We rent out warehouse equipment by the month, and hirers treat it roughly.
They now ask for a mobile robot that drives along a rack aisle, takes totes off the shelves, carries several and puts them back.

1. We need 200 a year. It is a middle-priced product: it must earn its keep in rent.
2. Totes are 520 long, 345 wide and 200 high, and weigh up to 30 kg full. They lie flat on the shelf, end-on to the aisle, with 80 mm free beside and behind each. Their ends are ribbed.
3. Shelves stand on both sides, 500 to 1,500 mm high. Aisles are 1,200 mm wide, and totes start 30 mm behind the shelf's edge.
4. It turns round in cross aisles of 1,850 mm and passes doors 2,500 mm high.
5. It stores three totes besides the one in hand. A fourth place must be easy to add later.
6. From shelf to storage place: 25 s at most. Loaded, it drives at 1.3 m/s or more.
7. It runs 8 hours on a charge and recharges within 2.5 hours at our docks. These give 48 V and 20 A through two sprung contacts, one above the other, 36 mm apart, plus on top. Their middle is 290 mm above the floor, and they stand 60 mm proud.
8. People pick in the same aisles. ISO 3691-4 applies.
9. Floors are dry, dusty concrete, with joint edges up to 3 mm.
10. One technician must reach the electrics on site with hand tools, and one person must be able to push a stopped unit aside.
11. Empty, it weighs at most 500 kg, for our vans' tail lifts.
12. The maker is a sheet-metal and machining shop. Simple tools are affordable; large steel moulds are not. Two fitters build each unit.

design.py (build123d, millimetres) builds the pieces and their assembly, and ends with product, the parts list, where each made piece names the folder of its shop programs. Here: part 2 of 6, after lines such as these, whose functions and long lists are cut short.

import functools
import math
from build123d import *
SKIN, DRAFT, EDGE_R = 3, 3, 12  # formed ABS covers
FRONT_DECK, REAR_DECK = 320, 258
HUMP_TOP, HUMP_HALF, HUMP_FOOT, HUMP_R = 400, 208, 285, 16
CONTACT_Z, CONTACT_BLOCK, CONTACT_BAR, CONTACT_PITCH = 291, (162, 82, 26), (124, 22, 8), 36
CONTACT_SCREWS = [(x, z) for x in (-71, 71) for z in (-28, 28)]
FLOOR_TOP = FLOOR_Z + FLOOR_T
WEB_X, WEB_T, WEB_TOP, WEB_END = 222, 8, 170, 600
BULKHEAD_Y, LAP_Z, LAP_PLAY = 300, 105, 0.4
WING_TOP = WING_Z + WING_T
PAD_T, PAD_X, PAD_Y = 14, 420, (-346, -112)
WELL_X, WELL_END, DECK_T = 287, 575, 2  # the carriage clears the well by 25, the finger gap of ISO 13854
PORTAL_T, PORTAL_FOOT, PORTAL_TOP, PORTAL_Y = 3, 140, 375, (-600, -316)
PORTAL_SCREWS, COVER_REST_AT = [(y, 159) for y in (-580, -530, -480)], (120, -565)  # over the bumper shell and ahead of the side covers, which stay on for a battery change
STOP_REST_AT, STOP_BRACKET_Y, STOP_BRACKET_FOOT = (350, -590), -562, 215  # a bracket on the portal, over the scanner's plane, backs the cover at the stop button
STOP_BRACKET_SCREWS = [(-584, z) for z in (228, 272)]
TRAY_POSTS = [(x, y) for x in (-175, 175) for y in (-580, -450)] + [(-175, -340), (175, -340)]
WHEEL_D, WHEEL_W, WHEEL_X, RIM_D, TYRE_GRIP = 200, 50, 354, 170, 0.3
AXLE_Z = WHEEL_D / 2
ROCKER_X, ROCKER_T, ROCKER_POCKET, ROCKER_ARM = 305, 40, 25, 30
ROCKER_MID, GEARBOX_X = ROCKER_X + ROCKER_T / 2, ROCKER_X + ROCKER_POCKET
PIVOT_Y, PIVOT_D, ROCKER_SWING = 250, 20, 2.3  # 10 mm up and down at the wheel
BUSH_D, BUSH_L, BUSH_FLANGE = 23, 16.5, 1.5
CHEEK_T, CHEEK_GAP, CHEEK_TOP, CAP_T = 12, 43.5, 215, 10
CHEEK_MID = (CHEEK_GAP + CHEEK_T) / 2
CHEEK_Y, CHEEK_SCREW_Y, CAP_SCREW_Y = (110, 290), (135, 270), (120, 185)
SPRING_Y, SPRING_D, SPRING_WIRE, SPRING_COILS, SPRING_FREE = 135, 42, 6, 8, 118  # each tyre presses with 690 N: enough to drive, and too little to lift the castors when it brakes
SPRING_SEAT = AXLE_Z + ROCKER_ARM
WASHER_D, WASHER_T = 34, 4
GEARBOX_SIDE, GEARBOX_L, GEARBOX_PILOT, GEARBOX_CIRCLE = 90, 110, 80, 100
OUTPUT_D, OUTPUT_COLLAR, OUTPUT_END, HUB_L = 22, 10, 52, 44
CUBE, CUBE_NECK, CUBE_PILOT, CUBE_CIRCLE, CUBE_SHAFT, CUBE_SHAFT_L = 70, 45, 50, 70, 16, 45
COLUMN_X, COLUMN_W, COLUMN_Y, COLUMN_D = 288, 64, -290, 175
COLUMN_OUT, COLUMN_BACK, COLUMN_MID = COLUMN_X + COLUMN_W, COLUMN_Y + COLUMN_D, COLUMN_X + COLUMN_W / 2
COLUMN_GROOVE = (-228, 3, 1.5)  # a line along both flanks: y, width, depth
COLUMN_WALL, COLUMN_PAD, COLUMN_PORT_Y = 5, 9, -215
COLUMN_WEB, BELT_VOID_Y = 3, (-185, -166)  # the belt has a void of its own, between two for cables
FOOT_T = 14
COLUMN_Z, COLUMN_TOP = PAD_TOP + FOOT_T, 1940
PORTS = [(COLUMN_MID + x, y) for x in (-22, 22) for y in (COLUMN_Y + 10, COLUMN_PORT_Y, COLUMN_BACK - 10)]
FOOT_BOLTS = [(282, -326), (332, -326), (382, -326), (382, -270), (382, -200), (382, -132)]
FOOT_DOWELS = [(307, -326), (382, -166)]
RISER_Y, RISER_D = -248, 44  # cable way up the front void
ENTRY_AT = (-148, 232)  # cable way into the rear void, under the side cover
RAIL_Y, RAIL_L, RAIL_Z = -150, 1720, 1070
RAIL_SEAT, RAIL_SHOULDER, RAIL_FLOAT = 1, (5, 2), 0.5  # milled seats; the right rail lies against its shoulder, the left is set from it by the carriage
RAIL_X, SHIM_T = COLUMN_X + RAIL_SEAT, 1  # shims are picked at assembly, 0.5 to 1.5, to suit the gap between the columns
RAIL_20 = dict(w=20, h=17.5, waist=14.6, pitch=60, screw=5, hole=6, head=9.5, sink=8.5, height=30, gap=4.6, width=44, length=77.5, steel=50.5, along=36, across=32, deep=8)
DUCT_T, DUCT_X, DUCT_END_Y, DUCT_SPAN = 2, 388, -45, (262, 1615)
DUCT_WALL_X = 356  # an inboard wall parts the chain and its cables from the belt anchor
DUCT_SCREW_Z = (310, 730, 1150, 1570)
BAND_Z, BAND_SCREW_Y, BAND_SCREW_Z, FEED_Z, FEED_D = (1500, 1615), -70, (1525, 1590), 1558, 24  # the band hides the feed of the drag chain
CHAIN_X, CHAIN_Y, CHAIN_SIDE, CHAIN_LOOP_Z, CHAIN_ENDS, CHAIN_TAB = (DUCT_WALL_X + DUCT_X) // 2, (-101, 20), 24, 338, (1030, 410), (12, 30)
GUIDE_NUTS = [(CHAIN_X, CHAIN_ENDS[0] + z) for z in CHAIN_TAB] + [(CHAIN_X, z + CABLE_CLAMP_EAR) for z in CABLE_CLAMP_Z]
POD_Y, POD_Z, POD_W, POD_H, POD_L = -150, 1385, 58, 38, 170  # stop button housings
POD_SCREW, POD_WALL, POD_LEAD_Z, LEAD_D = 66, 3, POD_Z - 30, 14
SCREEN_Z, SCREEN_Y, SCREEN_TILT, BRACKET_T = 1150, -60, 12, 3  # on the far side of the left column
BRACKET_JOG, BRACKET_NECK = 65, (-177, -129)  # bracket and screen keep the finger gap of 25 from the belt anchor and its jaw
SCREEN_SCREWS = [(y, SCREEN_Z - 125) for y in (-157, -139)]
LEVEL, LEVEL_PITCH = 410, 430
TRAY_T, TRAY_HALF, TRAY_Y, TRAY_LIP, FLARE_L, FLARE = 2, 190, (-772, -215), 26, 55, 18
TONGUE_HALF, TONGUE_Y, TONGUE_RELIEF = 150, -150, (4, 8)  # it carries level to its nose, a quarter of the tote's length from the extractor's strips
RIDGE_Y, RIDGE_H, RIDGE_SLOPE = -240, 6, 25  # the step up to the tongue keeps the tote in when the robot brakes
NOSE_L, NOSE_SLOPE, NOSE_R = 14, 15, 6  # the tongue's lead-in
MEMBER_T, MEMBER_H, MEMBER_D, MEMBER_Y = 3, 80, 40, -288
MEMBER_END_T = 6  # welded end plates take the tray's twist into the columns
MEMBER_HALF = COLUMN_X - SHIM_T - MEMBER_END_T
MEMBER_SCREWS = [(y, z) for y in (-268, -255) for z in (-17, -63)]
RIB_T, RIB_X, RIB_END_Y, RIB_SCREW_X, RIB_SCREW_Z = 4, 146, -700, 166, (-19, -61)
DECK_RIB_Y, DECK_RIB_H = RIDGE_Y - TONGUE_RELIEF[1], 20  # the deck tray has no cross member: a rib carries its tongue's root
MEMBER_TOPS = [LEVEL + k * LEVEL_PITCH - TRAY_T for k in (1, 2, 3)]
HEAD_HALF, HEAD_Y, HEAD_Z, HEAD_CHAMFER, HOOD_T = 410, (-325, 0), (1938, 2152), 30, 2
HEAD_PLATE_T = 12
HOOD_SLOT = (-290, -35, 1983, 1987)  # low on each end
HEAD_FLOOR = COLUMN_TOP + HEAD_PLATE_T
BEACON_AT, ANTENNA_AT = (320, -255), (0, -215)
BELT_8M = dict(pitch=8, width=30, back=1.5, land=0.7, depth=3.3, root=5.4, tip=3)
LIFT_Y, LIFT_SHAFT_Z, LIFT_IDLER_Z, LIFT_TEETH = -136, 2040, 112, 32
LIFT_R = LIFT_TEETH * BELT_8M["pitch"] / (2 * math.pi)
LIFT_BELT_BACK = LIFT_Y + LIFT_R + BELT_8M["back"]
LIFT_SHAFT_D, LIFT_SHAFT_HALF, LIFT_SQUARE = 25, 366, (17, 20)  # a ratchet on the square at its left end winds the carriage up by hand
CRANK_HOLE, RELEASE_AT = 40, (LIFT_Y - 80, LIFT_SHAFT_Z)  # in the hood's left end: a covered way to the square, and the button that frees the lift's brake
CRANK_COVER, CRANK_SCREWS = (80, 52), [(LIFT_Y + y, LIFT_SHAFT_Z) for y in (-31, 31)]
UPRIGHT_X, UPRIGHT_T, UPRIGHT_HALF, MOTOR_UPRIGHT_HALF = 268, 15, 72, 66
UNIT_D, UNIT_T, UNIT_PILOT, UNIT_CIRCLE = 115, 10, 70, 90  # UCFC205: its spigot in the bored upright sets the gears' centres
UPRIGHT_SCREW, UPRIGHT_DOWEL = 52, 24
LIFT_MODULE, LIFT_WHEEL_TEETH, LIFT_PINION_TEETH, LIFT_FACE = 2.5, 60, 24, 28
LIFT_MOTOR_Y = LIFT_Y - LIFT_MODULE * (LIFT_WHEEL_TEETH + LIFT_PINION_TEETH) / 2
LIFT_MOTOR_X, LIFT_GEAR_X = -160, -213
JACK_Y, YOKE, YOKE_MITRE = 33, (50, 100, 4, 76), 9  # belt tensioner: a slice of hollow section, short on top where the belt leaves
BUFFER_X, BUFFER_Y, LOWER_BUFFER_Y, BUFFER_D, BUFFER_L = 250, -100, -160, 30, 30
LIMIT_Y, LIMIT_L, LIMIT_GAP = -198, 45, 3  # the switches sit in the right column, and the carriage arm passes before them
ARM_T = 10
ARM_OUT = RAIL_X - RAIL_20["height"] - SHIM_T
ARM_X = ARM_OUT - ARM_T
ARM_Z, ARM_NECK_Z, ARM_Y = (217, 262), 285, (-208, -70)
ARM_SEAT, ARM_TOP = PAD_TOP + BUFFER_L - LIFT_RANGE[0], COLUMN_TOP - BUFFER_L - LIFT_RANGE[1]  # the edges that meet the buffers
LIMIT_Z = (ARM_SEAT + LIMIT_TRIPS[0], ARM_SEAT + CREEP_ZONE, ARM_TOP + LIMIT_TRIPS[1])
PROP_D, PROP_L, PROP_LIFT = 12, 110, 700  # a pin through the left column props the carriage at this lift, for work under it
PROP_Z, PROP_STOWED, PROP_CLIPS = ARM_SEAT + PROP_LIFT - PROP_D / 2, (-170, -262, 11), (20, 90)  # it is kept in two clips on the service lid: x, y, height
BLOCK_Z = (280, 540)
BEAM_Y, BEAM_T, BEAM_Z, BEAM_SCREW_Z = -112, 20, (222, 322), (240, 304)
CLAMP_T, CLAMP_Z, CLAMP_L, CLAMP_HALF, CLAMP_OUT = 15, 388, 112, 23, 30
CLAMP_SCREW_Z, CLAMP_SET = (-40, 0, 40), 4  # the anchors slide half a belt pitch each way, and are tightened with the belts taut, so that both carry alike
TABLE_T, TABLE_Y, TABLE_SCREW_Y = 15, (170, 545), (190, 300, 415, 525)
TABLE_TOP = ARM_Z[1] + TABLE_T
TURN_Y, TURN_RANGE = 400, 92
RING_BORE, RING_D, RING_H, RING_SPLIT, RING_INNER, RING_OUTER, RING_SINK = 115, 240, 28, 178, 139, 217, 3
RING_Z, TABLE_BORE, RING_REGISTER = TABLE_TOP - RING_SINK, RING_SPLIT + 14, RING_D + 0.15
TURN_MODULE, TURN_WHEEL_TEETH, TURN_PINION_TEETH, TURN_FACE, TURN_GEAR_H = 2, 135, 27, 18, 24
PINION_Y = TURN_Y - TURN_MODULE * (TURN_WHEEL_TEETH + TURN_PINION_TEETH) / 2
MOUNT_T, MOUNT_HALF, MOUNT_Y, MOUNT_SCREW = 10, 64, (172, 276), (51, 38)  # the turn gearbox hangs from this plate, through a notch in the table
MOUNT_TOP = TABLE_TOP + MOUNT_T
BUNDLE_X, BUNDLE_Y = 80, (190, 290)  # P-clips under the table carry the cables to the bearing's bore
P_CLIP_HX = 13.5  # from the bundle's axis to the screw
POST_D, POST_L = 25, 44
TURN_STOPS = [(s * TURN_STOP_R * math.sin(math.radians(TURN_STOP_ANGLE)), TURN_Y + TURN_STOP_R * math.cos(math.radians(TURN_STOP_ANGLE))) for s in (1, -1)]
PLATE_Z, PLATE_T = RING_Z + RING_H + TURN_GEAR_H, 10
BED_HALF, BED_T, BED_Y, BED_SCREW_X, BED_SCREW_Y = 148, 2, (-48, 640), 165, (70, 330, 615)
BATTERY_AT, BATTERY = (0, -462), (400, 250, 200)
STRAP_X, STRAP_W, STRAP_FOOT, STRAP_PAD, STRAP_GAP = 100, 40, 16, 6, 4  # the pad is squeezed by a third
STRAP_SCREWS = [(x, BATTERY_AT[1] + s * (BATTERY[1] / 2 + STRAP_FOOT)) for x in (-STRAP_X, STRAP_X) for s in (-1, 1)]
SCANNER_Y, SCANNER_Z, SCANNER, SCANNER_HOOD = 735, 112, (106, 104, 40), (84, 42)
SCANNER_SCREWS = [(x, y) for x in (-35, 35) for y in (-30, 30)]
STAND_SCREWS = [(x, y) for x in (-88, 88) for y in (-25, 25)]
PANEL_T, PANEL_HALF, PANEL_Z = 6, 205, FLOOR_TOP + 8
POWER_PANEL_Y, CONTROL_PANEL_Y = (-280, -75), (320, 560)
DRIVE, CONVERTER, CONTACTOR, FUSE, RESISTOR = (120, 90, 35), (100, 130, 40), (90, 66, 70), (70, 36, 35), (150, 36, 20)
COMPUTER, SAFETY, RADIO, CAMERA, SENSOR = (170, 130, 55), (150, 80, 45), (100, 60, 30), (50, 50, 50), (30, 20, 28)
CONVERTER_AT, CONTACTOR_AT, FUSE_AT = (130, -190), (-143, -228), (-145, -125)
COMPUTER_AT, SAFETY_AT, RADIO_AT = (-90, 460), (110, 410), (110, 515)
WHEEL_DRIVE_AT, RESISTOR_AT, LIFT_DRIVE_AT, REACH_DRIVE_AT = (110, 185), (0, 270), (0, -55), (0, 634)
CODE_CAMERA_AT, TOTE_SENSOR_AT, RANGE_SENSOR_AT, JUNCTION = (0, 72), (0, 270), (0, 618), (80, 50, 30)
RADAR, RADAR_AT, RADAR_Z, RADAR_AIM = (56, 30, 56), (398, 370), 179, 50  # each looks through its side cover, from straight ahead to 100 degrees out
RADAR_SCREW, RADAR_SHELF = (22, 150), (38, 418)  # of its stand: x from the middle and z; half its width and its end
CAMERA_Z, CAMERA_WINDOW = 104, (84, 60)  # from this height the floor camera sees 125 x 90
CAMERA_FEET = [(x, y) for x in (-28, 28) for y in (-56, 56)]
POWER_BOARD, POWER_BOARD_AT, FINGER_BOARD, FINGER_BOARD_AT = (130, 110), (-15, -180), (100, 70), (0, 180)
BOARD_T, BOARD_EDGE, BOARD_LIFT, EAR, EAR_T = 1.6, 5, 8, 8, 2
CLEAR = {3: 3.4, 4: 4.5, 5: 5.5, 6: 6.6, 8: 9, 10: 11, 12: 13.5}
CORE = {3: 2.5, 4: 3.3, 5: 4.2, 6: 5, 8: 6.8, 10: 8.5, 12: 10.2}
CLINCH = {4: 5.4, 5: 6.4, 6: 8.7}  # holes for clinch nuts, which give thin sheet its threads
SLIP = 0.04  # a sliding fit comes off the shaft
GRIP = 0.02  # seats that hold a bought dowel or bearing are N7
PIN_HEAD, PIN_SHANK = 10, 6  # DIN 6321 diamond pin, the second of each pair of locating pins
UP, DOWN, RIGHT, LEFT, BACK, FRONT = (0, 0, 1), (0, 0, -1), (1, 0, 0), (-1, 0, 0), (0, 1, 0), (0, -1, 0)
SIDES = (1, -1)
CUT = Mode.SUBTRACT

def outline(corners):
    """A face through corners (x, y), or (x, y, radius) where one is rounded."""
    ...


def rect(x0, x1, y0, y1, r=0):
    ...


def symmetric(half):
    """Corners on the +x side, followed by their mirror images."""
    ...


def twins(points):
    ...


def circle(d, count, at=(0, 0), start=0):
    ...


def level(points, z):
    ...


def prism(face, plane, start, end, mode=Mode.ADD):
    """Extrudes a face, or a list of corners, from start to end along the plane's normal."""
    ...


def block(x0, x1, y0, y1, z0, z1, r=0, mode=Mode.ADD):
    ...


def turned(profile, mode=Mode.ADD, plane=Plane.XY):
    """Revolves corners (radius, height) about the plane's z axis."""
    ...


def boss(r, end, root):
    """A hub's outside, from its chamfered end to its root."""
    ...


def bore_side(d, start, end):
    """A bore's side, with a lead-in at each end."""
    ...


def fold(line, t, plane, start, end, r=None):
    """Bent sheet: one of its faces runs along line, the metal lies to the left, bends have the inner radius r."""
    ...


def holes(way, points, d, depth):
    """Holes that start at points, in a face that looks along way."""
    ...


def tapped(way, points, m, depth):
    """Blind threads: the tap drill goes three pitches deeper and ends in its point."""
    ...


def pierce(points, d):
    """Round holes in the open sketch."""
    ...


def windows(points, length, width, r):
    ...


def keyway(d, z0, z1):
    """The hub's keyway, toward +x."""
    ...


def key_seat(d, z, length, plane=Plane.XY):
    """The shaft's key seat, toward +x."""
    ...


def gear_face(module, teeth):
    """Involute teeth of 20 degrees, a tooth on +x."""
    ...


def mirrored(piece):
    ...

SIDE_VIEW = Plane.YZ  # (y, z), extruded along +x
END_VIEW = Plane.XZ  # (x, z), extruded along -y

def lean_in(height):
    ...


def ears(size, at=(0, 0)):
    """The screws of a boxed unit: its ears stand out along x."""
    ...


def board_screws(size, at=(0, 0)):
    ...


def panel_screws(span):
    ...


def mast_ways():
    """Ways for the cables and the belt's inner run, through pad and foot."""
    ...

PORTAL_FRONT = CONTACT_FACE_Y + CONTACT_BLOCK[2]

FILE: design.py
def make_battery_portal():
    """Carries the deck tray over the battery, and the charging contacts on its tongue."""
    tongue = CONTACT_BLOCK[0] / 2 + 6
    with BuildPart() as portal:
        fold([(WEB_X, PORTAL_FOOT), (WEB_X, PORTAL_TOP), (-WEB_X, PORTAL_TOP), (-WEB_X, PORTAL_FOOT)], PORTAL_T, END_VIEW, -PORTAL_Y[1], -PORTAL_Y[0])
        fold([(PORTAL_Y[0] + 20, PORTAL_TOP), (PORTAL_FRONT, PORTAL_TOP), (PORTAL_FRONT, CONTACT_Z - 44)], PORTAL_T, SIDE_VIEW, -tongue, tongue)
        prism(rect(PORTAL_Y[0] + 45, PORTAL_Y[1] - 45, 190, 330, 20), SIDE_VIEW, -WEB_X, WEB_X, CUT)
        block(-130, 130, PORTAL_Y[0] + 70, PORTAL_Y[1] - 50, PORTAL_TOP - PORTAL_T, PORTAL_TOP, 20, CUT)
        prism(rect(-55, 55, CONTACT_Z - 29, CONTACT_Z + 29, 6), END_VIEW, -PORTAL_FRONT - PORTAL_T, -PORTAL_FRONT, CUT)
        holes(RIGHT, [(WEB_X, y, z) for y, z in PORTAL_SCREWS], CLINCH[6], 2 * WEB_X)
        holes(RIGHT, [(WEB_X, y, z) for y, z in STOP_BRACKET_SCREWS], CLINCH[6], PORTAL_T)
        holes(FRONT, [(x, PORTAL_FRONT, CONTACT_Z + z) for x, z in CONTACT_SCREWS], CLEAR[5], PORTAL_T)
        holes(UP, level(TRAY_POSTS, PORTAL_TOP), CLINCH[5], PORTAL_T)
    return portal.part


REST_D, REST_H = 30, HUMP_TOP - SKIN - PORTAL_TOP
STOP_SHELF_Z = FRONT_DECK - SKIN - REST_H


def make_stop_bracket():
    """Takes a blow on the deck's stop button from the front cover into the portal's leg."""
    (x, y), back, foot, relief = STOP_REST_AT, STOP_BRACKET_Y, STOP_BRACKET_FOOT, 3 * PORTAL_T
    tip, front, chin = x + REST_D / 2, y - REST_D / 2, STOP_SHELF_Z - 24
    with BuildPart() as bracket:
        fold([(tip, back), (WEB_X, back), (WEB_X, PORTAL_Y[0])], PORTAL_T, Plane.XY, foot, STOP_SHELF_Z - relief)
        fold([(back, chin), (back, STOP_SHELF_Z), (front, STOP_SHELF_Z)], PORTAL_T, SIDE_VIEW, WEB_X + relief, tip)
        prism([(WEB_X + 30, foot), (tip, foot), (tip, chin)], END_VIEW, -back, PORTAL_T - back, CUT)
        holes(LEFT, [(WEB_X, *at) for at in STOP_BRACKET_SCREWS], CLEAR[6], PORTAL_T)
    return bracket.part


def make_battery_tray():
    half, reach = BATTERY[0] / 2 + 5, BATTERY[1] / 2 + STRAP_FOOT + 14
    with BuildPart() as tray:
        fold([(-half, 40), (-half, 0), (half, 0), (half, 40)], DECK_T, END_VIEW, -reach, reach)
        holes(UP, [(x, y - BATTERY_AT[1], DECK_T) for x, y in STRAP_SCREWS], CLEAR[6], DECK_T)
    return tray.part


def make_battery_strap():
    half, top = BATTERY[1] / 2 + 2.5, BATTERY[2] + STRAP_GAP
    with BuildPart() as strap:
        fold([(-half - 26, 0), (-half, 0), (-half, top), (half, top), (half, 0), (half + 26, 0)], DECK_T, SIDE_VIEW, -STRAP_W / 2, STRAP_W / 2)
        holes(UP, [(0, s * (BATTERY[1] / 2 + STRAP_FOOT), DECK_T) for s in SIDES], CLEAR[6], DECK_T)
    return strap.part


def make_scanner_stand():
    high, half = SCANNER_Z - FLOOR_TOP - PORTAL_T, 64
    with BuildPart() as stand:
        fold([(-half - 36, 0), (-half, 0), (-half, high), (half, high), (half, 0), (half + 36, 0)], PORTAL_T, END_VIEW, -40, 40)
        holes(UP, level(SCANNER_SCREWS, high + PORTAL_T), CLEAR[5], PORTAL_T)
        holes(UP, level(STAND_SCREWS, PORTAL_T), CLEAR[6], PORTAL_T)
    return stand.part


def make_camera_stand():
    high, half = CAMERA_Z - FLOOR_TOP - PORTAL_T, CAMERA_WINDOW[1] / 2 + 8
    with BuildPart() as stand:
        fold([(-half - 30, 0), (-half, 0), (-half, high), (half, high), (half, 0), (half + 30, 0)], PORTAL_T, SIDE_VIEW, -42, 42)
        holes(UP, [(0, 0, high + PORTAL_T)], 34, PORTAL_T)
        holes(UP, level(ears(CAMERA), high + PORTAL_T), 4, PORTAL_T)
        holes(UP, level(CAMERA_FEET, PORTAL_T), CLEAR[6], PORTAL_T)
    return stand.part


def make_radar_stand():
    """x = 0 at its middle. It has threads for a radar that looks either way, so that it serves both sides."""
    (half, end), (screw, z), foot = RADAR_SHELF, RADAR_SCREW, BULKHEAD_Y + WEB_T / 2
    threads = [p for s in SIDES for p in circle(RADAR[0] + 2 * EAR, 2, (0, RADAR_AT[1]), s * RADAR_AIM)]
    with BuildPart() as stand:
        fold([(end, RADAR_Z), (foot, RADAR_Z), (foot, z - 12)], PORTAL_T, SIDE_VIEW, -half, half)
        holes(UP, level(threads, RADAR_Z), 4, PORTAL_T)
        holes(FRONT, twins([(screw, foot, z)]), CLEAR[5], PORTAL_T)
    return stand.part


POWER_UNITS = ears(CONVERTER, CONVERTER_AT) + ears(CONTACTOR, CONTACTOR_AT) + ears(FUSE, FUSE_AT)
CONTROL_UNITS = ears(COMPUTER, COMPUTER_AT) + ears(SAFETY, SAFETY_AT) + ears(RADIO, RADIO_AT)


def make_power_panel():
    with BuildPart() as panel:
        with BuildSketch():
            add(outline(rect(-PANEL_HALF, PANEL_HALF, *POWER_PANEL_Y, 6)))
            pierce(panel_screws(POWER_PANEL_Y), CLEAR[5])
            pierce(POWER_UNITS, 4)
            pierce(board_screws(POWER_BOARD, POWER_BOARD_AT), 3)
        extrude(amount=PANEL_T)
    return panel.part


def make_control_panel():
    with BuildPart() as panel:
        with BuildSketch():
            add(outline(rect(-PANEL_HALF, PANEL_HALF, *CONTROL_PANEL_Y, 6)))
            pierce(panel_screws(CONTROL_PANEL_Y), CLEAR[5])
            pierce(CONTROL_UNITS, 4)
        extrude(amount=PANEL_T)
    return panel.part


def bare_board(size):
    with BuildPart() as board:
        with BuildSketch():
            Rectangle(*size)
            pierce(board_screws(size), 3.2)
        extrude(amount=BOARD_T)
    return board.part


def make_power_board():
    return bare_board(POWER_BOARD)


def make_finger_board():
    return bare_board(FINGER_BOARD)


def post(d, length, m, depth, both_ends=True):
    """A turned pillar with a thread in its foot, or in both ends."""
    with BuildPart() as pillar:
        turned([(0, 0), (d / 2 - 0.5, 0), (d / 2, 0.5), (d / 2, length - 0.5), (d / 2 - 0.5, length), (0, length)])
        tapped(DOWN, [(0, 0, 0)], m, depth)
        if both_ends:
            tapped(UP, [(0, 0, length)], m, depth)
    return pillar.part


COVER_POST, BUFFER_POST = (16, FRONT_DECK - SKIN - WING_TOP, 5, 14), (POST_D, POST_L, 8, 18, False)
SPACER_D, SPACER_L, SPACER_BORE, SPACER_SINK = 16, LEVEL - TRAY_T - PORTAL_TOP, 10, 5


def make_cover_post():
    return post(*COVER_POST)


def make_buffer_post():
    return post(*BUFFER_POST)


def make_tray_spacer():
    """Welded under the deck tray; the screw's head sinks into it, out of the tote's way."""
    with BuildPart() as spacer:
        turned(rect(CLEAR[5] / 2, SPACER_D / 2, 0, SPACER_L))
        chamfer(spacer.edges().filter_by(GeomType.CIRCLE).group_by(SortBy.RADIUS)[-1], 0.5)
        holes(UP, [(0, 0, SPACER_L)], SPACER_BORE, SPACER_SINK)
    return spacer.part


# ================================================================ Drive module
GEARBOX_SCREWS = circle(GEARBOX_CIRCLE, 4, start=45)
ROCKER_HEAD, POCKET_HALF, POCKET_R = GEARBOX_SIDE / 2 + 9, GEARBOX_SIDE / 2 + 1, 9
ROCKER_FIXTURE = [(100, 0), (210, 0)]  # tooling holes
CHEEK_FIXTURE = [(220, 62), (220, 150)]


def rocker_outline():
    half = [(-ROCKER_HEAD, -ROCKER_HEAD, 16), (ROCKER_HEAD + 4, -ROCKER_HEAD, 16), (ROCKER_HEAD + 40, -ROCKER_ARM, 30), (PIVOT_Y + ROCKER_ARM, -ROCKER_ARM, ROCKER_ARM)]
    return outline(half + [(x, -y, r) for x, y, r in half[::-1]])


def make_rocker():
    """The axle lies at the origin, the pivot on +x; the gearbox sinks into the pocket. Symmetric, so that it serves both sides."""
    with BuildPart() as rocker:
        with BuildSketch():
            add(rocker_outline())
            pierce([(0, 0)], GEARBOX_PILOT)
            pierce([(PIVOT_Y, 0)], BUSH_D)
            pierce(GEARBOX_SCREWS + ROCKER_FIXTURE, CLEAR[6])
        extrude(amount=ROCKER_T)
        block(-POCKET_HALF, POCKET_HALF, -POCKET_HALF, POCKET_HALF, ROCKER_T - ROCKER_POCKET, ROCKER_T, POCKET_R, CUT)
        for s in SIDES:
            tapped((0, s, 0), [(SPRING_Y, s * ROCKER_ARM, ROCKER_T / 2)], 10, 19)
    return rocker.part


def make_rocker_cheek():
    """Its foot is milled, so that the pivot's two holes stand in line."""
    front, back = CHEEK_Y
    with BuildPart() as cheek:
        with BuildSketch():
            add(outline([(front, FLOOR_TOP), (back, FLOOR_TOP), (back, 135, 20), (200, CHEEK_TOP), (front, CHEEK_TOP)]))
            pierce([(PIVOT_Y, AXLE_Z)], PIVOT_D)
            pierce(CHEEK_FIXTURE, CLEAR[6])
            windows([(165, 125)], 60, 100, 20)
        extrude(amount=CHEEK_T)
        tapped(FRONT, [(y, FLOOR_TOP, CHEEK_T / 2) for y in CHEEK_SCREW_Y], 8, 16)
        tapped(BACK, [(y, CHEEK_TOP, CHEEK_T / 2) for y in CAP_SCREW_Y], 6, 12)
    return cheek.part


def make_spring_cap():
    half = CHEEK_GAP / 2 + CHEEK_T + 2
    with BuildPart() as cap:
        with BuildSketch():
            add(outline(rect(-half, half, 106, 200, 4)))
            pierce(twins([(CHEEK_MID, y) for y in CAP_SCREW_Y]), CLEAR[6])
            windows([(0, SPRING_Y)], 13, 25, 6)
        extrude(amount=CAP_T)
    return cap.part


PIN_L, PIN_HEAD_R, PIN_HEAD_T = CHEEK_GAP + 2 * CHEEK_T - 0.1, 14, 5
PIN_SIDE = boss((PIVOT_D - SLIP) / 2, -PIN_L, 0) + boss(PIN_HEAD_R, PIN_HEAD_T, 0)[::-1]


def make_pivot_pin():
    with BuildPart() as pin:
        turned([(0, -PIN_L)] + PIN_SIDE + [(0, PIN_HEAD_T)])
        tapped(DOWN, [(0, 0, -PIN_L)], 8, 18)
    return pin.part


def make_shaft_washer():
    with BuildPart() as washer:
        with BuildSketch():
            Circle(WASHER_D / 2)
            pierce([(0, 0)], CLEAR[8])
        extrude(amount=WASHER_T)
    return washer.part


def make_rocker_spring():
    with BuildPart() as spring:
        turned(rect(SPRING_D / 2 - SPRING_WIRE, SPRING_D / 2, 0, CHEEK_TOP - SPRING_SEAT))
    return spring.part


RIM_START = WHEEL_X - GEARBOX_X - OUTPUT_COLLAR  # from the hub's inner face
HUB_END, HUB_SHOULDER, HUB_RIM_R, HUB_BOSS_R = RIM_START + WHEEL_W, RIM_START - 2, RIM_D / 2 + 3, 25
HUB_DISH = [(RIM_D / 2 - 10, HUB_END), (RIM_D / 2 - 12, HUB_L)]
HUB_SEAT = [(r + (RIM_D + TYRE_GRIP) / 2, z) for r, z in ((-1, HUB_END), (0, HUB_END - 3), (0, RIM_START))] + [(HUB_RIM_R, RIM_START)]


def make_wheel_hub():
    with BuildPart() as hub:
        turned(boss(HUB_BOSS_R, 0, HUB_SHOULDER) + [(HUB_RIM_R, HUB_SHOULDER)] + HUB_SEAT[::-1] + HUB_DISH + bore_side(OUTPUT_D, HUB_L, 0))
        keyway(OUTPUT_D, 0, HUB_L)
        holes(UP, level(circle(112, 9), HUB_L), 25, HUB_L)
    return hub.part


# ================================================================ Mast
def rail_holes(rail, length):
    count = int((length - 14) // rail["pitch"]) + 1
    return [(k - (count - 1) / 2) * rail["pitch"] for k in range(count)]


def block_holes(rail, at=0):
    """(along, across) of a guide block's four threads."""
    return [(at + i * rail["along"] / 2, j * rail["across"] / 2) for i in SIDES for j in SIDES]


def column_section():
    """Corners of the right column's extrusion and of its three voids, in product x and y: a thick land inside, metal round six screw ports, a rib for the rail's shoulder."""
    land, outer, front, back, port, wall = COLUMN_X + COLUMN_PAD, COLUMN_OUT - COLUMN_WALL, COLUMN_Y + COLUMN_WALL, COLUMN_BACK - COLUMN_WALL, COLUMN_PORT_Y, 8
    left, right = PORTS[0][0] + wall, PORTS[-1][0] - wall
    fore, aft = PORTS[0][1] + wall, PORTS[-1][1] - wall
    near, far = BELT_VOID_Y[0] - COLUMN_WEB, BELT_VOID_Y[1] + COLUMN_WEB
    (y, wide, deep), (rib, high), shoulder = COLUMN_GROOVE, RAIL_SHOULDER, RAIL_Y - RAIL_20["w"] / 2
    groove = lambda x, s: [(x, y - s * wide / 2), (x - s * deep, y), (x, y + s * wide / 2)]
    return ([(COLUMN_X, COLUMN_Y, 4), (COLUMN_OUT, COLUMN_Y, 4), *groove(COLUMN_OUT, 1), (COLUMN_OUT, COLUMN_BACK, 4), (COLUMN_X, COLUMN_BACK, 4),
             (COLUMN_X, shoulder + 0.5), (COLUMN_X - high, shoulder + 0.5), (COLUMN_X - high, shoulder - rib, 1), (COLUMN_X, shoulder - rib), *groove(COLUMN_X, -1)],
            [(left, front, 1), (right, front, 1), (right, fore, 6), (outer, fore, 2), (outer, port - wall, 2), (right, port - wall, 6), (right, port + wall, 6), (outer, port + wall, 2), (outer, near, 2),
             (land, near, 2), (land, port + wall, 2), (left, port + wall, 6), (left, port - wall, 6), (land, port - wall, 2), (land, fore, 2), (left, fore, 6)],
            rect(COLUMN_X + COLUMN_WALL, outer, *BELT_VOID_Y, 2),
            [(land, far, 2), (outer, far, 2), (outer, aft, 2), (right, aft, 6), (right, back, 1), (left, back, 1), (left, aft, 6), (land, aft, 2)])


def rail_seat(side):
    """The milled seat's span in y."""
    half = RAIL_20["w"] / 2
    return RAIL_Y - half - (0 if side > 0 else RAIL_FLOAT), RAIL_Y + half + 1


def column(side):
    """z = 0 at the foot. Both ends and the rail's seat are milled in one set-up."""
    length, z = COLUMN_TOP - COLUMN_Z, lambda height: height - COLUMN_Z
    outside, *voids = column_section()
    with BuildPart() as bar:
        with BuildSketch():
            add(outline(outside))
            add([outline(void) for void in voids], mode=CUT)
            pierce(PORTS, CORE[8])
        extrude(amount=length)
        block(COLUMN_X - RAIL_SHOULDER[1], RAIL_X, *rail_seat(side), 0, length, mode=CUT)
        holes(DOWN, level(PORTS, 0), 8, 24)
        holes(UP, level(PORTS, length), 8, 24)
        holes(LEFT, [(RAIL_X, RAIL_Y, z(RAIL_Z + k)) for k in rail_holes(RAIL_20, RAIL_L)], 5, COLUMN_PAD - RAIL_SEAT)
        holes(LEFT, [(COLUMN_X, y, z(top + k)) for top in MEMBER_TOPS for y, k in MEMBER_SCREWS], 6, COLUMN_PAD)
        holes(RIGHT, [(COLUMN_OUT, POD_Y, z(POD_Z + s * POD_SCREW)) for s in SIDES], 4, COLUMN_WALL)
        holes(RIGHT, [(COLUMN_OUT, POD_Y, z(POD_LEAD_Z))], LEAD_D, COLUMN_WALL)
        holes(RIGHT, [(COLUMN_OUT, ENTRY_AT[0], z(ENTRY_AT[1]))], FEED_D, COLUMN_WALL)
        if side > 0:
            holes(BACK, [(COLUMN_MID, COLUMN_BACK, z(k)) for k in DUCT_SCREW_Z], 5, COLUMN_WALL)
            holes(FRONT, [(COLUMN_MID, COLUMN_Y, z(k)) for k in BAND_SCREW_Z], 5, COLUMN_WALL)
            holes(RIGHT, [(COLUMN_OUT, RISER_Y, z(FEED_Z))], FEED_D, COLUMN_WALL)
            holes(LEFT, [(COLUMN_X, LIMIT_Y, z(k)) for k in LIMIT_Z], 12, COLUMN_PAD)
        else:
            holes(RIGHT, [(COLUMN_OUT, y, z(k)) for y, k in SCREEN_SCREWS], 5, COLUMN_WALL)
            holes(RIGHT, [(COLUMN_OUT, POD_Y, z(SCREEN_Z))], LEAD_D, COLUMN_WALL)
            holes(RIGHT, [(COLUMN_OUT, LIMIT_Y, z(PROP_Z))], PROP_D + 0.5, COLUMN_W)
    return bar.part


def make_right_column():
    return column(1)


def make_left_column():
    return mirrored(column(-1))


def make_mast_foot():
    with BuildPart() as foot:
        with BuildSketch():
            add(outline(rect(ARM_OUT + 8, 400, *PAD_Y, 6)))
            mast_ways()
            pierce(PORTS, CLEAR[8])
            pierce(FOOT_BOLTS, CLEAR[10])
            pierce(FOOT_DOWELS[:1], 8)
            pierce(FOOT_DOWELS[1:], PIN_HEAD)
        extrude(amount=FOOT_T)
    return foot.part


def make_idler_yoke():
    """A slice of hollow section round the lower pulley; nuts on two studs draw it down to tension the belt, and others lock it."""
    w, h, wall, length = YOKE
    lean = h * math.tan(math.radians(YOKE_MITRE))
    with BuildPart() as yoke:
        prism(rect(-w / 2, w / 2, -h / 2, h / 2, 2 * wall), END_VIEW, -length, length)
        prism(rect(wall - w / 2, w / 2 - wall, wall - h / 2, h / 2 - wall, wall), END_VIEW, -length, length, CUT)
        prism(symmetric([(length / 2 + lean, -h), (length / 2 - lean, h)]), SIDE_VIEW, -w, w, Mode.INTERSECT)
        holes(RIGHT, [(w / 2, 0, 0)], CLEAR[12], w)
        holes(DOWN, [(0, s * JACK_Y, -h / 2) for s in SIDES], CLEAR[8], wall)
    return yoke.part


def guide_section():
    """A channel for the drag chain, with a flange for the column's back."""
    floor, inner, outer, flange = COLUMN_BACK + DUCT_T, DUCT_WALL_X + DUCT_T, DUCT_X - DUCT_T, COLUMN_MID - 14
    return [(flange, COLUMN_BACK), (DUCT_X, COLUMN_BACK, DUCT_T), (DUCT_X, DUCT_END_Y), (outer, DUCT_END_Y), (outer, floor, 0.5), (inner, floor, 0.5),
            (inner, DUCT_END_Y), (DUCT_WALL_X, DUCT_END_Y), (DUCT_WALL_X, floor, 0.5), (flange, floor)]


def make_chain_guide():
    with BuildPart() as guide:
        prism(guide_section(), Plane.XY, *DUCT_SPAN)
        holes(FRONT, [(COLUMN_MID, COLUMN_BACK, z) for z in DUCT_SCREW_Z], CLEAR[5], DUCT_T)
        holes(FRONT, [(x, COLUMN_BACK, z) for x, z in GUIDE_NUTS], CLINCH[4], DUCT_T)
        holes(RIGHT, [(DUCT_X, BAND_SCREW_Y, z) for z in BAND_SCREW_Z], CLEAR[5], DUCT_T)
        holes(FRONT, [(CHAIN_X, COLUMN_BACK, FEED_Z)], FEED_D, DUCT_T)
    return guide.part


def make_guide_band():
    out = DUCT_X + DUCT_T
    with BuildPart() as band:
        fold([(COLUMN_X + 2, COLUMN_Y - DUCT_T), (out, COLUMN_Y - DUCT_T), (out, DUCT_END_Y)], DUCT_T, Plane.XY, *BAND_Z)
        holes(BACK, [(COLUMN_MID, COLUMN_Y, z) for z in BAND_SCREW_Z], CLEAR[5], DUCT_T)
        holes(RIGHT, [(out, BAND_SCREW_Y, z) for z in BAND_SCREW_Z], CLEAR[5], DUCT_T)
    return band.part


def pod_body(wall=0):
    """The solid form of a stop pod: its outside, or with wall its inside."""
    half, slope = POD_L / 2, math.atan2(POD_H - 6, POD_L / 2 - 28)
    shift = wall * math.tan(slope / 2)
    roof = symmetric([(half, -1), (half, 6 - wall / math.cos(slope)), (28 - shift, POD_H - wall, 10 - wall)])
    with BuildPart() as body:
        extrude(outline(rect(wall - POD_W / 2, POD_W / 2 - wall, wall - half + 0.5, half - 0.5 - wall, 8 - wall)), amount=POD_H + 1, taper=DRAFT)
        prism(roof, SIDE_VIEW, -POD_W, POD_W, Mode.INTERSECT)
        top = [f for f in body.faces() if f.normal_at().Z > 0.3]
        fillet([e for f in top for e in f.edges() if sum(e in g.edges() for g in top) == 1], 4 - wall)
    return body.part


def make_stop_pod():
    """Moulded housing of a stop button; it stands on z = 0, its length along y."""
    outside, inside, seats = pod_body(), pod_body(POD_WALL), [(0, s * POD_SCREW) for s in SIDES]
    with BuildPart() as pod:
        add(outside)
        add(inside, mode=CUT)
        for at in seats:
            turned([(0, 0), (6.5, 0), (6.5 + lean_in(POD_H), POD_H), (0, POD_H)], plane=Plane(at))
        add(outside, mode=Mode.INTERSECT)
        for at in seats:
            turned([(0, POD_WALL), (4.2, POD_WALL), (4.2 + lean_in(POD_H), POD_H + POD_WALL), (0, POD_H + POD_WALL)], CUT, Plane(at))
        holes(UP, level(seats, POD_WALL), CLEAR[4], POD_WALL)
        holes(UP, [(0, 0, POD_H)], 16.4, POD_WALL)
    return pod.part


SCREEN_FOOT = (-COLUMN_OUT - BRACKET_T, SCREEN_Z - 105)  # x and z of the bracket's first bend
VESA = [(i * 37.5, j * 37.5) for i in SIDES for j in SIDES]  # VESA 75


def screen_plane():
    """The bracket's outer face behind the middle of the screen, which looks a little upward."""
    a = math.radians(SCREEN_TILT)
    return Plane((SCREEN_FOOT[0] - BRACKET_JOG + 110 * math.sin(a), SCREEN_Y, SCREEN_FOOT[1] + 110 * math.cos(a)), x_dir=FRONT, z_dir=(-math.cos(a), 0, math.sin(a)))

def make_screen_bracket():
    """Its narrow foot and neck lie ahead of the column's back, and only the stood-off plate reaches past it."""
    (x, z), a, face, (front, back) = SCREEN_FOOT, math.radians(SCREEN_TILT), screen_plane(), BRACKET_NECK
    knee = x - BRACKET_JOG
    with BuildPart() as bracket:
        fold([(knee + 165 * math.sin(a), z + 165 * math.cos(a)), (knee, z), (x, z), (x, z - 35)], BRACKET_T, END_VIEW, -SCREEN_Y - 50, -front)
        block(knee - 10, -COLUMN_OUT, back, 0, z - 35, z + 12, mode=CUT)
        prism([(back, -120), (-back, -120), (-back, -55), (back + 45, -55), (back, -95)], Plane((face.origin.X, 0, face.origin.Z), x_dir=BACK, z_dir=-face.z_dir), -1, BRACKET_T + 1, CUT)
        holes(LEFT, [(x, y, k) for y, k in SCREEN_SCREWS], CLEAR[5], BRACKET_T)
        holes(face.z_dir, [face.from_local_coords(p) for p in VESA], CLEAR[4], BRACKET_T)
        holes(face.z_dir, [face.origin], 20, BRACKET_T)
    return bracket.part


# ================================================================ Trays
def tray(screws):
    """z = 0 under the sheet; at the open end the side lips flare out, and the tongue steps up."""
    (front, back), high, bend = TRAY_Y, TRAY_LIP + TRAY_T, 2 * TRAY_T
    flare = (FLARE_L * math.sin(math.radians(FLARE)), FLARE_L * math.cos(math.radians(FLARE)))
    crest, (slot, run) = RIDGE_Y + RIDGE_H / math.tan(math.radians(RIDGE_SLOPE)), TONGUE_RELIEF
    nose = [(TONGUE_Y - NOSE_L, RIDGE_H), (TONGUE_Y, RIDGE_H - NOSE_L * math.tan(math.radians(NOSE_SLOPE)))]
    with BuildPart() as pan:
        fold([(-TRAY_HALF, high), (-TRAY_HALF, 0), (TRAY_HALF, 0), (TRAY_HALF, high)], TRAY_T, END_VIEW, -back, -front - bend - 1)
        fold([(front, high), (front, 0), (front + 30, 0)], TRAY_T, SIDE_VIEW, bend + 1 - TRAY_HALF, TRAY_HALF - bend - 1)
        for s in SIDES:
            line = [(s * TRAY_HALF, back - 10), (s * TRAY_HALF, back + 10), (s * (TRAY_HALF + flare[0]), back + 10 + flare[1])]
            fold(line[::s], TRAY_T, Plane.XY, bend + 2, high)
        block(-TONGUE_HALF - slot, TONGUE_HALF + slot, RIDGE_Y - run, TONGUE_Y, 0, TRAY_T, slot / 2, CUT)
        fold([(RIDGE_Y - 2 * run, 0), (RIDGE_Y, 0), (crest, RIDGE_H)] + nose, TRAY_T, SIDE_VIEW, -TONGUE_HALF, TONGUE_HALF)
        fillet([e for e in pan.edges() if e.center().Y > TONGUE_Y - 1 and abs(e.center().X) < TONGUE_HALF + 1 and e.length < 2 * TRAY_T], NOSE_R)
        if screws:
            holes(UP, level(screws, TRAY_T), SPACER_BORE, TRAY_T)
    return pan.part


def make_tray():
    return tray([])


def make_deck_tray():
    return tray(TRAY_POSTS)


def make_deck_tray_rib():
    """Welded across under the deck tray, from one lip's bend to the other's."""
    half, top = TRAY_HALF - 2 * TRAY_T, LEVEL - TRAY_T
    with BuildPart() as rib:
        prism(symmetric([(half, top - DECK_RIB_H, 6), (half, top)]), Plane.XY, 0, RIB_T)
    return rib.part


def make_right_tray_rib():
    """z = 0 under the tray."""
    low = 4 - MEMBER_H
    with BuildPart() as rib:
        fold([(RIB_X + RIB_T, RIB_END_Y), (RIB_X + RIB_T, MEMBER_Y - RIB_T), (TRAY_HALF - 3, MEMBER_Y - RIB_T)], RIB_T, Plane.XY, low, 0)
        prism([(RIB_END_Y, -10), (RIB_END_Y, low), (MEMBER_Y - 25, low)], SIDE_VIEW, RIB_X, RIB_X + RIB_T, CUT)
        holes(BACK, [(RIB_SCREW_X, MEMBER_Y, z) for z in RIB_SCREW_Z], CLEAR[6], RIB_T)
    return rib.part


def make_left_tray_rib():
    return mirrored(make_right_tray_rib())


def make_cross_member():
    """z = 0 at its top, which carries the tray."""
    back = MEMBER_Y + MEMBER_D
    with BuildPart() as member:
        fold([(back, 0), (MEMBER_Y, 0), (MEMBER_Y, -MEMBER_H), (back, -MEMBER_H)], MEMBER_T, SIDE_VIEW, -MEMBER_HALF, MEMBER_HALF)
        for x in (-110, 110):
            prism(rect(x - 27, x + 27, -56, -48, 4), END_VIEW, -MEMBER_Y - MEMBER_T, -MEMBER_Y, CUT)
        holes(FRONT, twins([(RIB_SCREW_X, MEMBER_Y, z) for z in RIB_SCREW_Z]), CLINCH[6], MEMBER_T)
    return member.part


def member_plate(t):
    with BuildPart() as plate:
        with BuildSketch():
            add(outline(rect(MEMBER_Y - 2, MEMBER_Y + MEMBER_D + 3, -MEMBER_H - 3, 3, 3)))
            pierce(MEMBER_SCREWS, CLEAR[6])
        extrude(amount=t)
    return plate.part


def make_member_end():
    return member_plate(MEMBER_END_T)


def make_member_shim():
    return member_plate(SHIM_T)


# ================================================================ Head
UPRIGHT_MID, UPRIGHT_FOOT = UPRIGHT_X + UPRIGHT_T / 2, HEAD_FLOOR - LIFT_SHAFT_Z
UPRIGHT_SCREWS = twins([(UPRIGHT_MID, LIFT_Y + s * UPRIGHT_SCREW) for s in SIDES]) + [(LIFT_MOTOR_X - UPRIGHT_T / 2, LIFT_MOTOR_Y + s * UPRIGHT_SCREW) for s in SIDES]
UPRIGHT_DOWELS = twins([(UPRIGHT_MID, LIFT_Y + s * UPRIGHT_DOWEL) for s in SIDES]) + [(LIFT_MOTOR_X - UPRIGHT_T / 2, LIFT_MOTOR_Y + s * UPRIGHT_DOWEL) for s in SIDES]
HOOD_SCREWS = twins([(UPRIGHT_MID, LIFT_Y + s * UPRIGHT_SCREW) for s in SIDES])
UNIT_BOLTS = circle(UNIT_CIRCLE, 4, start=45)


def make_head_plate():
    half = HEAD_HALF - HEAD_CHAMFER - 4
    with BuildPart() as plate:
        with BuildSketch():
            add(outline(rect(-half, half, HEAD_Y[0] + HOOD_T + 2, HEAD_Y[1] - HOOD_T - 2, 4)))
            pierce([(COLUMN_MID, RISER_Y)], RISER_D)
            windows(twins([(COLUMN_MID, LIFT_Y + s * LIFT_R) for s in SIDES]), 40, 18, 6)
            pierce(twins(PORTS) + UPRIGHT_SCREWS, CLEAR[8])
            pierce(twins([(BUFFER_X, BUFFER_Y)]), 8)
            pierce(UPRIGHT_DOWELS, 6 - GRIP)
            pierce(ears(DRIVE, LIFT_DRIVE_AT), 4)
        extrude(amount=HEAD_PLATE_T)
    return plate.part


def upright_foot():
    """Two screws, a dowel and a diamond pin from below. The foot is milled in the set-up of the bore, so that the gears' axes stand parallel."""
    tapped(FRONT, [(s * UPRIGHT_SCREW, UPRIGHT_FOOT, UPRIGHT_T / 2) for s in SIDES], 8, 20)
    for s, d in zip(SIDES, (6, PIN_HEAD)):
        holes(FRONT, [(s * UPRIGHT_DOWEL, UPRIGHT_FOOT, UPRIGHT_T / 2)], d, 14)


def make_bearing_upright():
    """The shaft's axis lies at the origin."""
    top = HEAD_Z[1] - HOOD_T - LIFT_SHAFT_Z
    with BuildPart() as upright:
        with BuildSketch():
            add(outline(symmetric([(UPRIGHT_HALF, UPRIGHT_FOOT), (UPRIGHT_HALF, top, 3)])))
            pierce([(0, 0)], UNIT_PILOT)
            pierce(UNIT_BOLTS, 10)
            windows([(0, 74)], 68, 40, 15)
        extrude(amount=UPRIGHT_T)
        upright_foot()
        tapped(BACK, [(s * UPRIGHT_SCREW, top, UPRIGHT_T / 2) for s in SIDES], 5, 12)
    return upright.part


def make_motor_upright():
    with BuildPart() as upright:
        with BuildSketch():
            add(outline(symmetric([(MOTOR_UPRIGHT_HALF, UPRIGHT_FOOT), (MOTOR_UPRIGHT_HALF, 58, 20)])))
            pierce([(0, 0)], GEARBOX_PILOT)
            pierce(GEARBOX_SCREWS, CLEAR[6])
        extrude(amount=UPRIGHT_T)
        upright_foot()
    return upright.part


LIFT_WHEEL_L, LIFT_WHEEL_BOSS, LIFT_PINION_BOSS, LIFT_PINION_START = 44, 25, 22, HUB_L - LIFT_FACE - 2
LIFT_KEYS = (-COLUMN_MID + 5, LIFT_GEAR_X + LIFT_WHEEL_L / 2, COLUMN_MID - 5)
LIFT_SHAFT_SIZES = (LIFT_SHAFT_D, LIFT_SHAFT_HALF, LIFT_KEYS, 32, LIFT_SQUARE)


def keyed_shaft(d, end, keys, key_length, square=None):
    """square: its width and its length, at the end on -z."""
    r = (d - SLIP / 2) / 2
    with BuildPart() as shaft:
        turned([(0, -end), (r - 1, -end), (r, 1 - end), (r, end - 1), (r - 1, end), (0, end)])
        for z in keys:
            key_seat(d, z, key_length)
        if square:
            with BuildSketch(Plane.XY.offset(-end)):
                Circle(d)
                Rectangle(square[0], square[0], mode=CUT)
            extrude(amount=square[1], mode=CUT)
    return shaft.part


def make_lift_shaft():
    return keyed_shaft(*LIFT_SHAFT_SIZES)


def keyed_bore(d, length):
    turned([(0, 0)] + bore_side(d, 0, length) + [(0, length)], CUT)
    keyway(d, 0, length)


def make_lift_gear():
    with BuildPart() as gear:
        prism(gear_face(LIFT_MODULE, LIFT_WHEEL_TEETH), Plane.XY, 0, LIFT_FACE)
        turned([(0, LIFT_WHEEL_L)] + boss(LIFT_WHEEL_BOSS, LIFT_WHEEL_L, LIFT_FACE) + [(0, LIFT_FACE)])
        keyed_bore(LIFT_SHAFT_D, LIFT_WHEEL_L)
        holes(UP, level(circle(92, 6, start=30), LIFT_FACE), 24, LIFT_FACE)
        holes(RIGHT, [(LIFT_WHEEL_BOSS, 0, LIFT_FACE + 8)], 6, 12)
    return gear.part


def make_lift_pinion():
    """z = 0 at the gearbox's collar."""
    with BuildPart() as pinion:
        prism(gear_face(LIFT_MODULE, LIFT_PINION_TEETH), Plane.XY, LIFT_PINION_START, HUB_L)
        turned([(0, 0)] + boss(LIFT_PINION_BOSS, 0, LIFT_PINION_START) + [(0, LIFT_PINION_START)])
        keyed_bore(OUTPUT_D, HUB_L)
    return pinion.part


def hood_line():
    (z0, z1), c = HEAD_Z, HEAD_CHAMFER
    return symmetric([(HEAD_HALF - c, z0), (HEAD_HALF, z0 + c), (HEAD_HALF, z1 - c), (HEAD_HALF - c, z1)])


def make_hood_wrap():
    with BuildPart() as wrap:
        fold(hood_line(), HOOD_T, END_VIEW, -HEAD_Y[1] + HOOD_T, -HEAD_Y[0] - HOOD_T, 8)
        holes(UP, level(HOOD_SCREWS, HEAD_Z[1]), CLEAR[5], HOOD_T)
        prism(rect(*HOOD_SLOT, HOOD_T), SIDE_VIEW, -HEAD_HALF, HEAD_HALF, CUT)
        holes(UP, level(twins([BEACON_AT]) + [ANTENNA_AT], HEAD_Z[1]), 22.3, HOOD_T)
        holes(LEFT, [(-HEAD_HALF, LIFT_Y, LIFT_SHAFT_Z)], CRANK_HOLE, HOOD_T)
        holes(LEFT, [(-HEAD_HALF, y, z) for y, z in CRANK_SCREWS], CLINCH[4], HOOD_T)
        holes(LEFT, [(-HEAD_HALF, *RELEASE_AT)], 19.2, HOOD_T)
    return wrap.part


def make_crank_cover():
    with BuildPart() as cover:
        with BuildSketch():
            with Locations((LIFT_Y, LIFT_SHAFT_Z)):
                RectangleRounded(*CRANK_COVER, 10)
            pierce(CRANK_SCREWS, CLEAR[4])
        extrude(amount=HOOD_T)
    return cover.part


def make_hood_face():
    with BuildPart() as face:
        prism([(*p, 8 + HOOD_T) if p[1] > HEAD_Z[0] else p for p in hood_line()], Plane.XY, 0, HOOD_T)
    return face.part


# ================================================================ Carriage
CLAMP_Y = LIFT_BELT_BACK + CLAMP_T / 2
CLAMP_BOLTS = [(CLAMP_Y, CLAMP_Z + z) for z in CLAMP_SCREW_Z]
LIFT_BLOCK_SCREWS = [(RAIL_Y + y, z) for at in BLOCK_Z for z, y in block_holes(RAIL_20, at)]
JAW_SCREWS = [(s * CLAMP_HALF, z) for s in SIDES for z in CLAMP_SCREW_Z]
CHAIN_ARM_SCREWS = [(COLUMN_MID, CLAMP_Z + z) for z in (-22, 22)]


def make_carriage_arm():
    (low, high), (front, back) = ARM_Z, ARM_Y
    with BuildPart() as arm:
        with BuildSketch():
            add(outline([(front, ARM_SEAT, 4), (-135, ARM_SEAT, 6), (-123, low, 6), (TABLE_Y[1], low, 6), (TABLE_Y[1], high), (TABLE_Y[0] - 10, high, 12), (TABLE_Y[0] - 50, ARM_NECK_Z, 30),
                         (12, ARM_NECK_Z, 40), (back, 345, 40), (back, ARM_TOP, 6), (front, ARM_TOP, 4)]))
            pierce(LIFT_BLOCK_SCREWS, CLEAR[5])
            pierce([(BEAM_Y, z) for z in BEAM_SCREW_Z], CLEAR[8])
            with Locations(*CLAMP_BOLTS):
                SlotCenterToCenter(2 * CLAMP_SET, CLEAR[8], rotation=90, mode=CUT)
            windows([(RAIL_Y + 4, sum(BLOCK_Z) / 2)], 56, 160, 24)
        extrude(amount=ARM_T)
        tapped(BACK, [(y, high, ARM_T / 2) for y in TABLE_SCREW_Y], 6, 14)
    return arm.part


def make_block_shim():
    with BuildPart() as shim:
        with BuildSketch():
            RectangleRounded(RAIL_20["steel"], RAIL_20["width"], 2)
            pierce(block_holes(RAIL_20), CLEAR[5])
        extrude(amount=SHIM_T)
    return shim.part


TURN_DRIVE_AT, JUNCTION_AT = (-90, sum(BEAM_Z) / 2), (170, sum(BEAM_Z) / 2)


def make_carriage_beam():
    """Its ends are milled square."""
    with BuildPart() as beam:
        with BuildSketch():
            add(outline(rect(-ARM_X, ARM_X, *BEAM_Z)))
            pierce(ears(DRIVE, TURN_DRIVE_AT) + ears(JUNCTION, JUNCTION_AT), 4)
        extrude(amount=BEAM_T)
        for s in SIDES:
            tapped((s, 0, 0), [(s * ARM_X, z, BEAM_T / 2) for z in BEAM_SCREW_Z], 8, 18)
    return beam.part


def make_belt_anchor():
    """x = 0 on the belt's middle, y = 0 at the clamp's."""
    inner = ARM_OUT - COLUMN_MID
    with BuildPart() as anchor:
        with BuildSketch():
            add(outline(rect(inner, CLAMP_OUT, -CLAMP_L / 2, CLAMP_L / 2, 2)))
            pierce(JAW_SCREWS, CLEAR[6])
            pierce([(0, z - CLAMP_Z) for _, z in CHAIN_ARM_SCREWS], 5)
        extrude(amount=CLAMP_T)
        tapped(LEFT, [(inner, z, CLAMP_T / 2) for z in CLAMP_SCREW_Z], 8, 17)
    return anchor.part


def jaw_grooves(belt, length):
    """How many grooves a jaw has, and their length, width and depth."""
    return int(length // belt["pitch"]) + 1, belt["width"] + 4, belt["root"] + 0.2, belt["depth"] + 0.1


def jaw_channel(belt):
    """Half the width between a jaw's lands."""
    return belt["width"] / 2 + 2.5


def jaw(belt, length, width, t, screws, m, land=0):
    """A clamp plate whose grooves, on top, take the belt's teeth; the belt runs along y, between lands of that height."""
    count, long, wide, deep = jaw_grooves(belt, length)
    with BuildPart() as plate:
        block(-width / 2, width / 2, -length / 2, length / 2, -t, land)
        if land:
            block(-jaw_channel(belt), jaw_channel(belt), -length / 2, length / 2, 0, land, mode=CUT)
        with BuildSketch():
            with GridLocations(0, belt["pitch"], 1, count):
                SlotOverall(long, wide)
        extrude(amount=-deep, mode=CUT)
        holes(UP, level(screws, land), m, t + land)
    return plate.part


LIFT_JAW_T, LIFT_JAW_LAND = 8, 2  # the lands seat on the anchor and take the screws' preload, with the belt squeezed by 0.2


def make_lift_jaw():
    return jaw(BELT_8M, CLAMP_L, 2 * CLAMP_OUT, LIFT_JAW_T, JAW_SCREWS, 6, LIFT_JAW_LAND)


CHAIN_ARM_Y = CHAIN_Y[1] + CHAIN_SIDE / 2


def make_chain_arm():
    """Takes the drag chain's moving end."""
    y, x = LIFT_BELT_BACK + CLAMP_T, COLUMN_MID + 14
    with BuildPart() as arm:
        fold([(COLUMN_MID - 14, y), (x + 2, y), (x + 2, CHAIN_ARM_Y), (DUCT_X + 14, CHAIN_ARM_Y)], DUCT_T, Plane.XY, CLAMP_Z - 50, CLAMP_Z + 66)
        holes(FRONT, [(u, y, z) for u, z in CHAIN_ARM_SCREWS], CLEAR[5], DUCT_T)
        holes(BACK, [(CHAIN_X, CHAIN_ARM_Y + DUCT_T, CHAIN_ENDS[1] + z) for z in CHAIN_TAB], CLINCH[4], DUCT_T)
    return arm.part


CUBE_SCREWS = circle(CUBE_CIRCLE, 4, start=45)
TABLE_SCREWS = twins([(ARM_X + ARM_T / 2, y) for y in TABLE_SCREW_Y])
RING_OUTER_SCREWS, RING_INNER_SCREWS = circle(RING_OUTER, 12, (0, TURN_Y), 15), circle(RING_INNER, 12, (0, TURN_Y), 15)
TURN_BOX_SCREWS = [(x, PINION_Y + y) for x, y in CUBE_SCREWS]
MOUNT_SCREWS = twins([(MOUNT_SCREW[0], sum(MOUNT_Y) / 2 + s * MOUNT_SCREW[1]) for s in SIDES])
MOUNT_DOWELS = twins([(MOUNT_SCREW[0], sum(MOUNT_Y) / 2)])


GUARD_Y, GUARD_WING = PINION_Y - 35, [(40, PINION_Y - 35), (104, PINION_Y + 56)]
GUARD_SCREWS = twins([(22, GUARD_Y - 17)])


def make_gear_guard():
    """Keeps fingers from the mesh of the turn gears."""
    with BuildPart() as guard:
        fold([(-x, y) for x, y in GUARD_WING[::-1]] + GUARD_WING, DECK_T, Plane.XY, MOUNT_TOP + 6, PLATE_Z - 3)
        fold([(GUARD_Y - 27, MOUNT_TOP), (GUARD_Y + DECK_T, MOUNT_TOP), (GUARD_Y + DECK_T, MOUNT_TOP + 30)], DECK_T, SIDE_VIEW, -32, 32)
        holes(UP, level(GUARD_SCREWS, MOUNT_TOP + DECK_T), CLEAR[5], DECK_T)
    return guard.part


def make_carriage_table():
    (front, back), half, notch = TABLE_Y, ARM_OUT + 4, CUBE / 2 + 2
    with BuildPart() as table:
        with BuildSketch():
            add(outline(symmetric([(half, back, 4), (half, front, 4), (notch, front, 4), (notch, PINION_Y + notch, 4)])))
            pierce([(0, TURN_Y)], TABLE_BORE)
            pierce(RING_OUTER_SCREWS, 8)
            pierce(TURN_STOPS, 12)
            pierce(MOUNT_SCREWS, 6)
            pierce(MOUNT_DOWELS, 6 - GRIP)
            pierce(TABLE_SCREWS, CLEAR[6])
            pierce(twins([(BUNDLE_X + P_CLIP_HX, y) for y in BUNDLE_Y]), 5)
            windows(twins([(185, 250), (185, 465)]), 76, 104, 20)
        extrude(amount=TABLE_T)
        holes(UP, [(0, TURN_Y, TABLE_T)], RING_REGISTER, RING_SINK)  # register of the bearing
        holes(UP, level(TABLE_SCREWS, TABLE_T), 11, 6.5)
    return table.part


def make_gearbox_mount():
    """A dowel and a diamond pin set the turn gears' centres."""
    with BuildPart() as mount:
        with BuildSketch():
            add(outline(rect(-MOUNT_HALF, MOUNT_HALF, *MOUNT_Y, 6)))
            pierce([(0, PINION_Y)], CUBE_PILOT)
            pierce(TURN_BOX_SCREWS, CLEAR[5])
            pierce(MOUNT_SCREWS, CLEAR[6])
            pierce(MOUNT_DOWELS[:1], 6)
            pierce(MOUNT_DOWELS[1:], PIN_HEAD)
            pierce(GUARD_SCREWS, 5)
        extrude(amount=MOUNT_T)
    return mount.part


TURN_TEETH_Z, SPIGOT_D, SPIGOT_H, TURN_GEAR_LAND, TURN_GEAR_BORE = 2, 100, 5, 82, 84  # over the bearing
SPIGOTS = (RING_BORE - 0.05, SPIGOT_D - 0.12)  # ground


def turn_gear_sides(stock=0):
    """The profiles under and over the teeth, with stock on the spigots."""
    under = boss(SPIGOTS[0] / 2 + stock, -SPIGOT_H, 0) + [(TURN_GEAR_LAND, 0), (TURN_GEAR_LAND, TURN_TEETH_Z)]
    over = boss(SPIGOTS[1] / 2 + stock, TURN_GEAR_H + SPIGOT_H, TURN_GEAR_H) + [(TURN_GEAR_LAND, TURN_GEAR_H), (TURN_GEAR_LAND, TURN_TEETH_Z + TURN_FACE)]
    return under, over


def make_turn_gear():
    """z = 0 on the bearing's inner ring; a spigot centres it there, another the extractor."""
    high, ends, (under, over) = TURN_TEETH_Z + TURN_FACE, (-SPIGOT_H, TURN_GEAR_H + SPIGOT_H), turn_gear_sides()
    with BuildPart() as gear:
        prism(gear_face(TURN_MODULE, TURN_WHEEL_TEETH), Plane.XY, TURN_TEETH_Z, high)
        turned([(0, ends[0])] + under + over[::-1] + [(0, ends[1])])
        turned([(0, ends[0])] + bore_side(TURN_GEAR_BORE, *ends) + [(0, ends[1])], CUT)
        holes(UP, level(circle(RING_INNER, 12, start=15), TURN_GEAR_H), CLEAR[8], TURN_GEAR_H)
        holes(UP, level(circle(212, 18), high), 25, TURN_FACE)
    return gear.part


PINION_Z, PINION_SCREW_Z = TABLE_TOP + 9, 11  # on the gearbox's collar; the shaft reaches through the teeth
TURN_PINION_L, TURN_PINION_BOSS = RING_Z + RING_H + TURN_TEETH_Z + TURN_FACE + 1 - PINION_Z, 18
TURN_PINION_START = TURN_PINION_L - TURN_FACE - 2


def make_turn_pinion():
    with BuildPart() as pinion:
        prism(gear_face(TURN_MODULE, TURN_PINION_TEETH), Plane.XY, TURN_PINION_START, TURN_PINION_L)
        turned([(0, 0)] + boss(TURN_PINION_BOSS, 0, TURN_PINION_START) + [(0, TURN_PINION_START)])
        keyed_bore(CUBE_SHAFT, TURN_PINION_L)
        holes(RIGHT, [(TURN_PINION_BOSS, 0, PINION_SCREW_Z)], 6, 10)
    return pinion.part


# ================================================================ Extractor
BED_SCREWS = twins([(BED_SCREW_X, y) for y in BED_SCREW_Y])
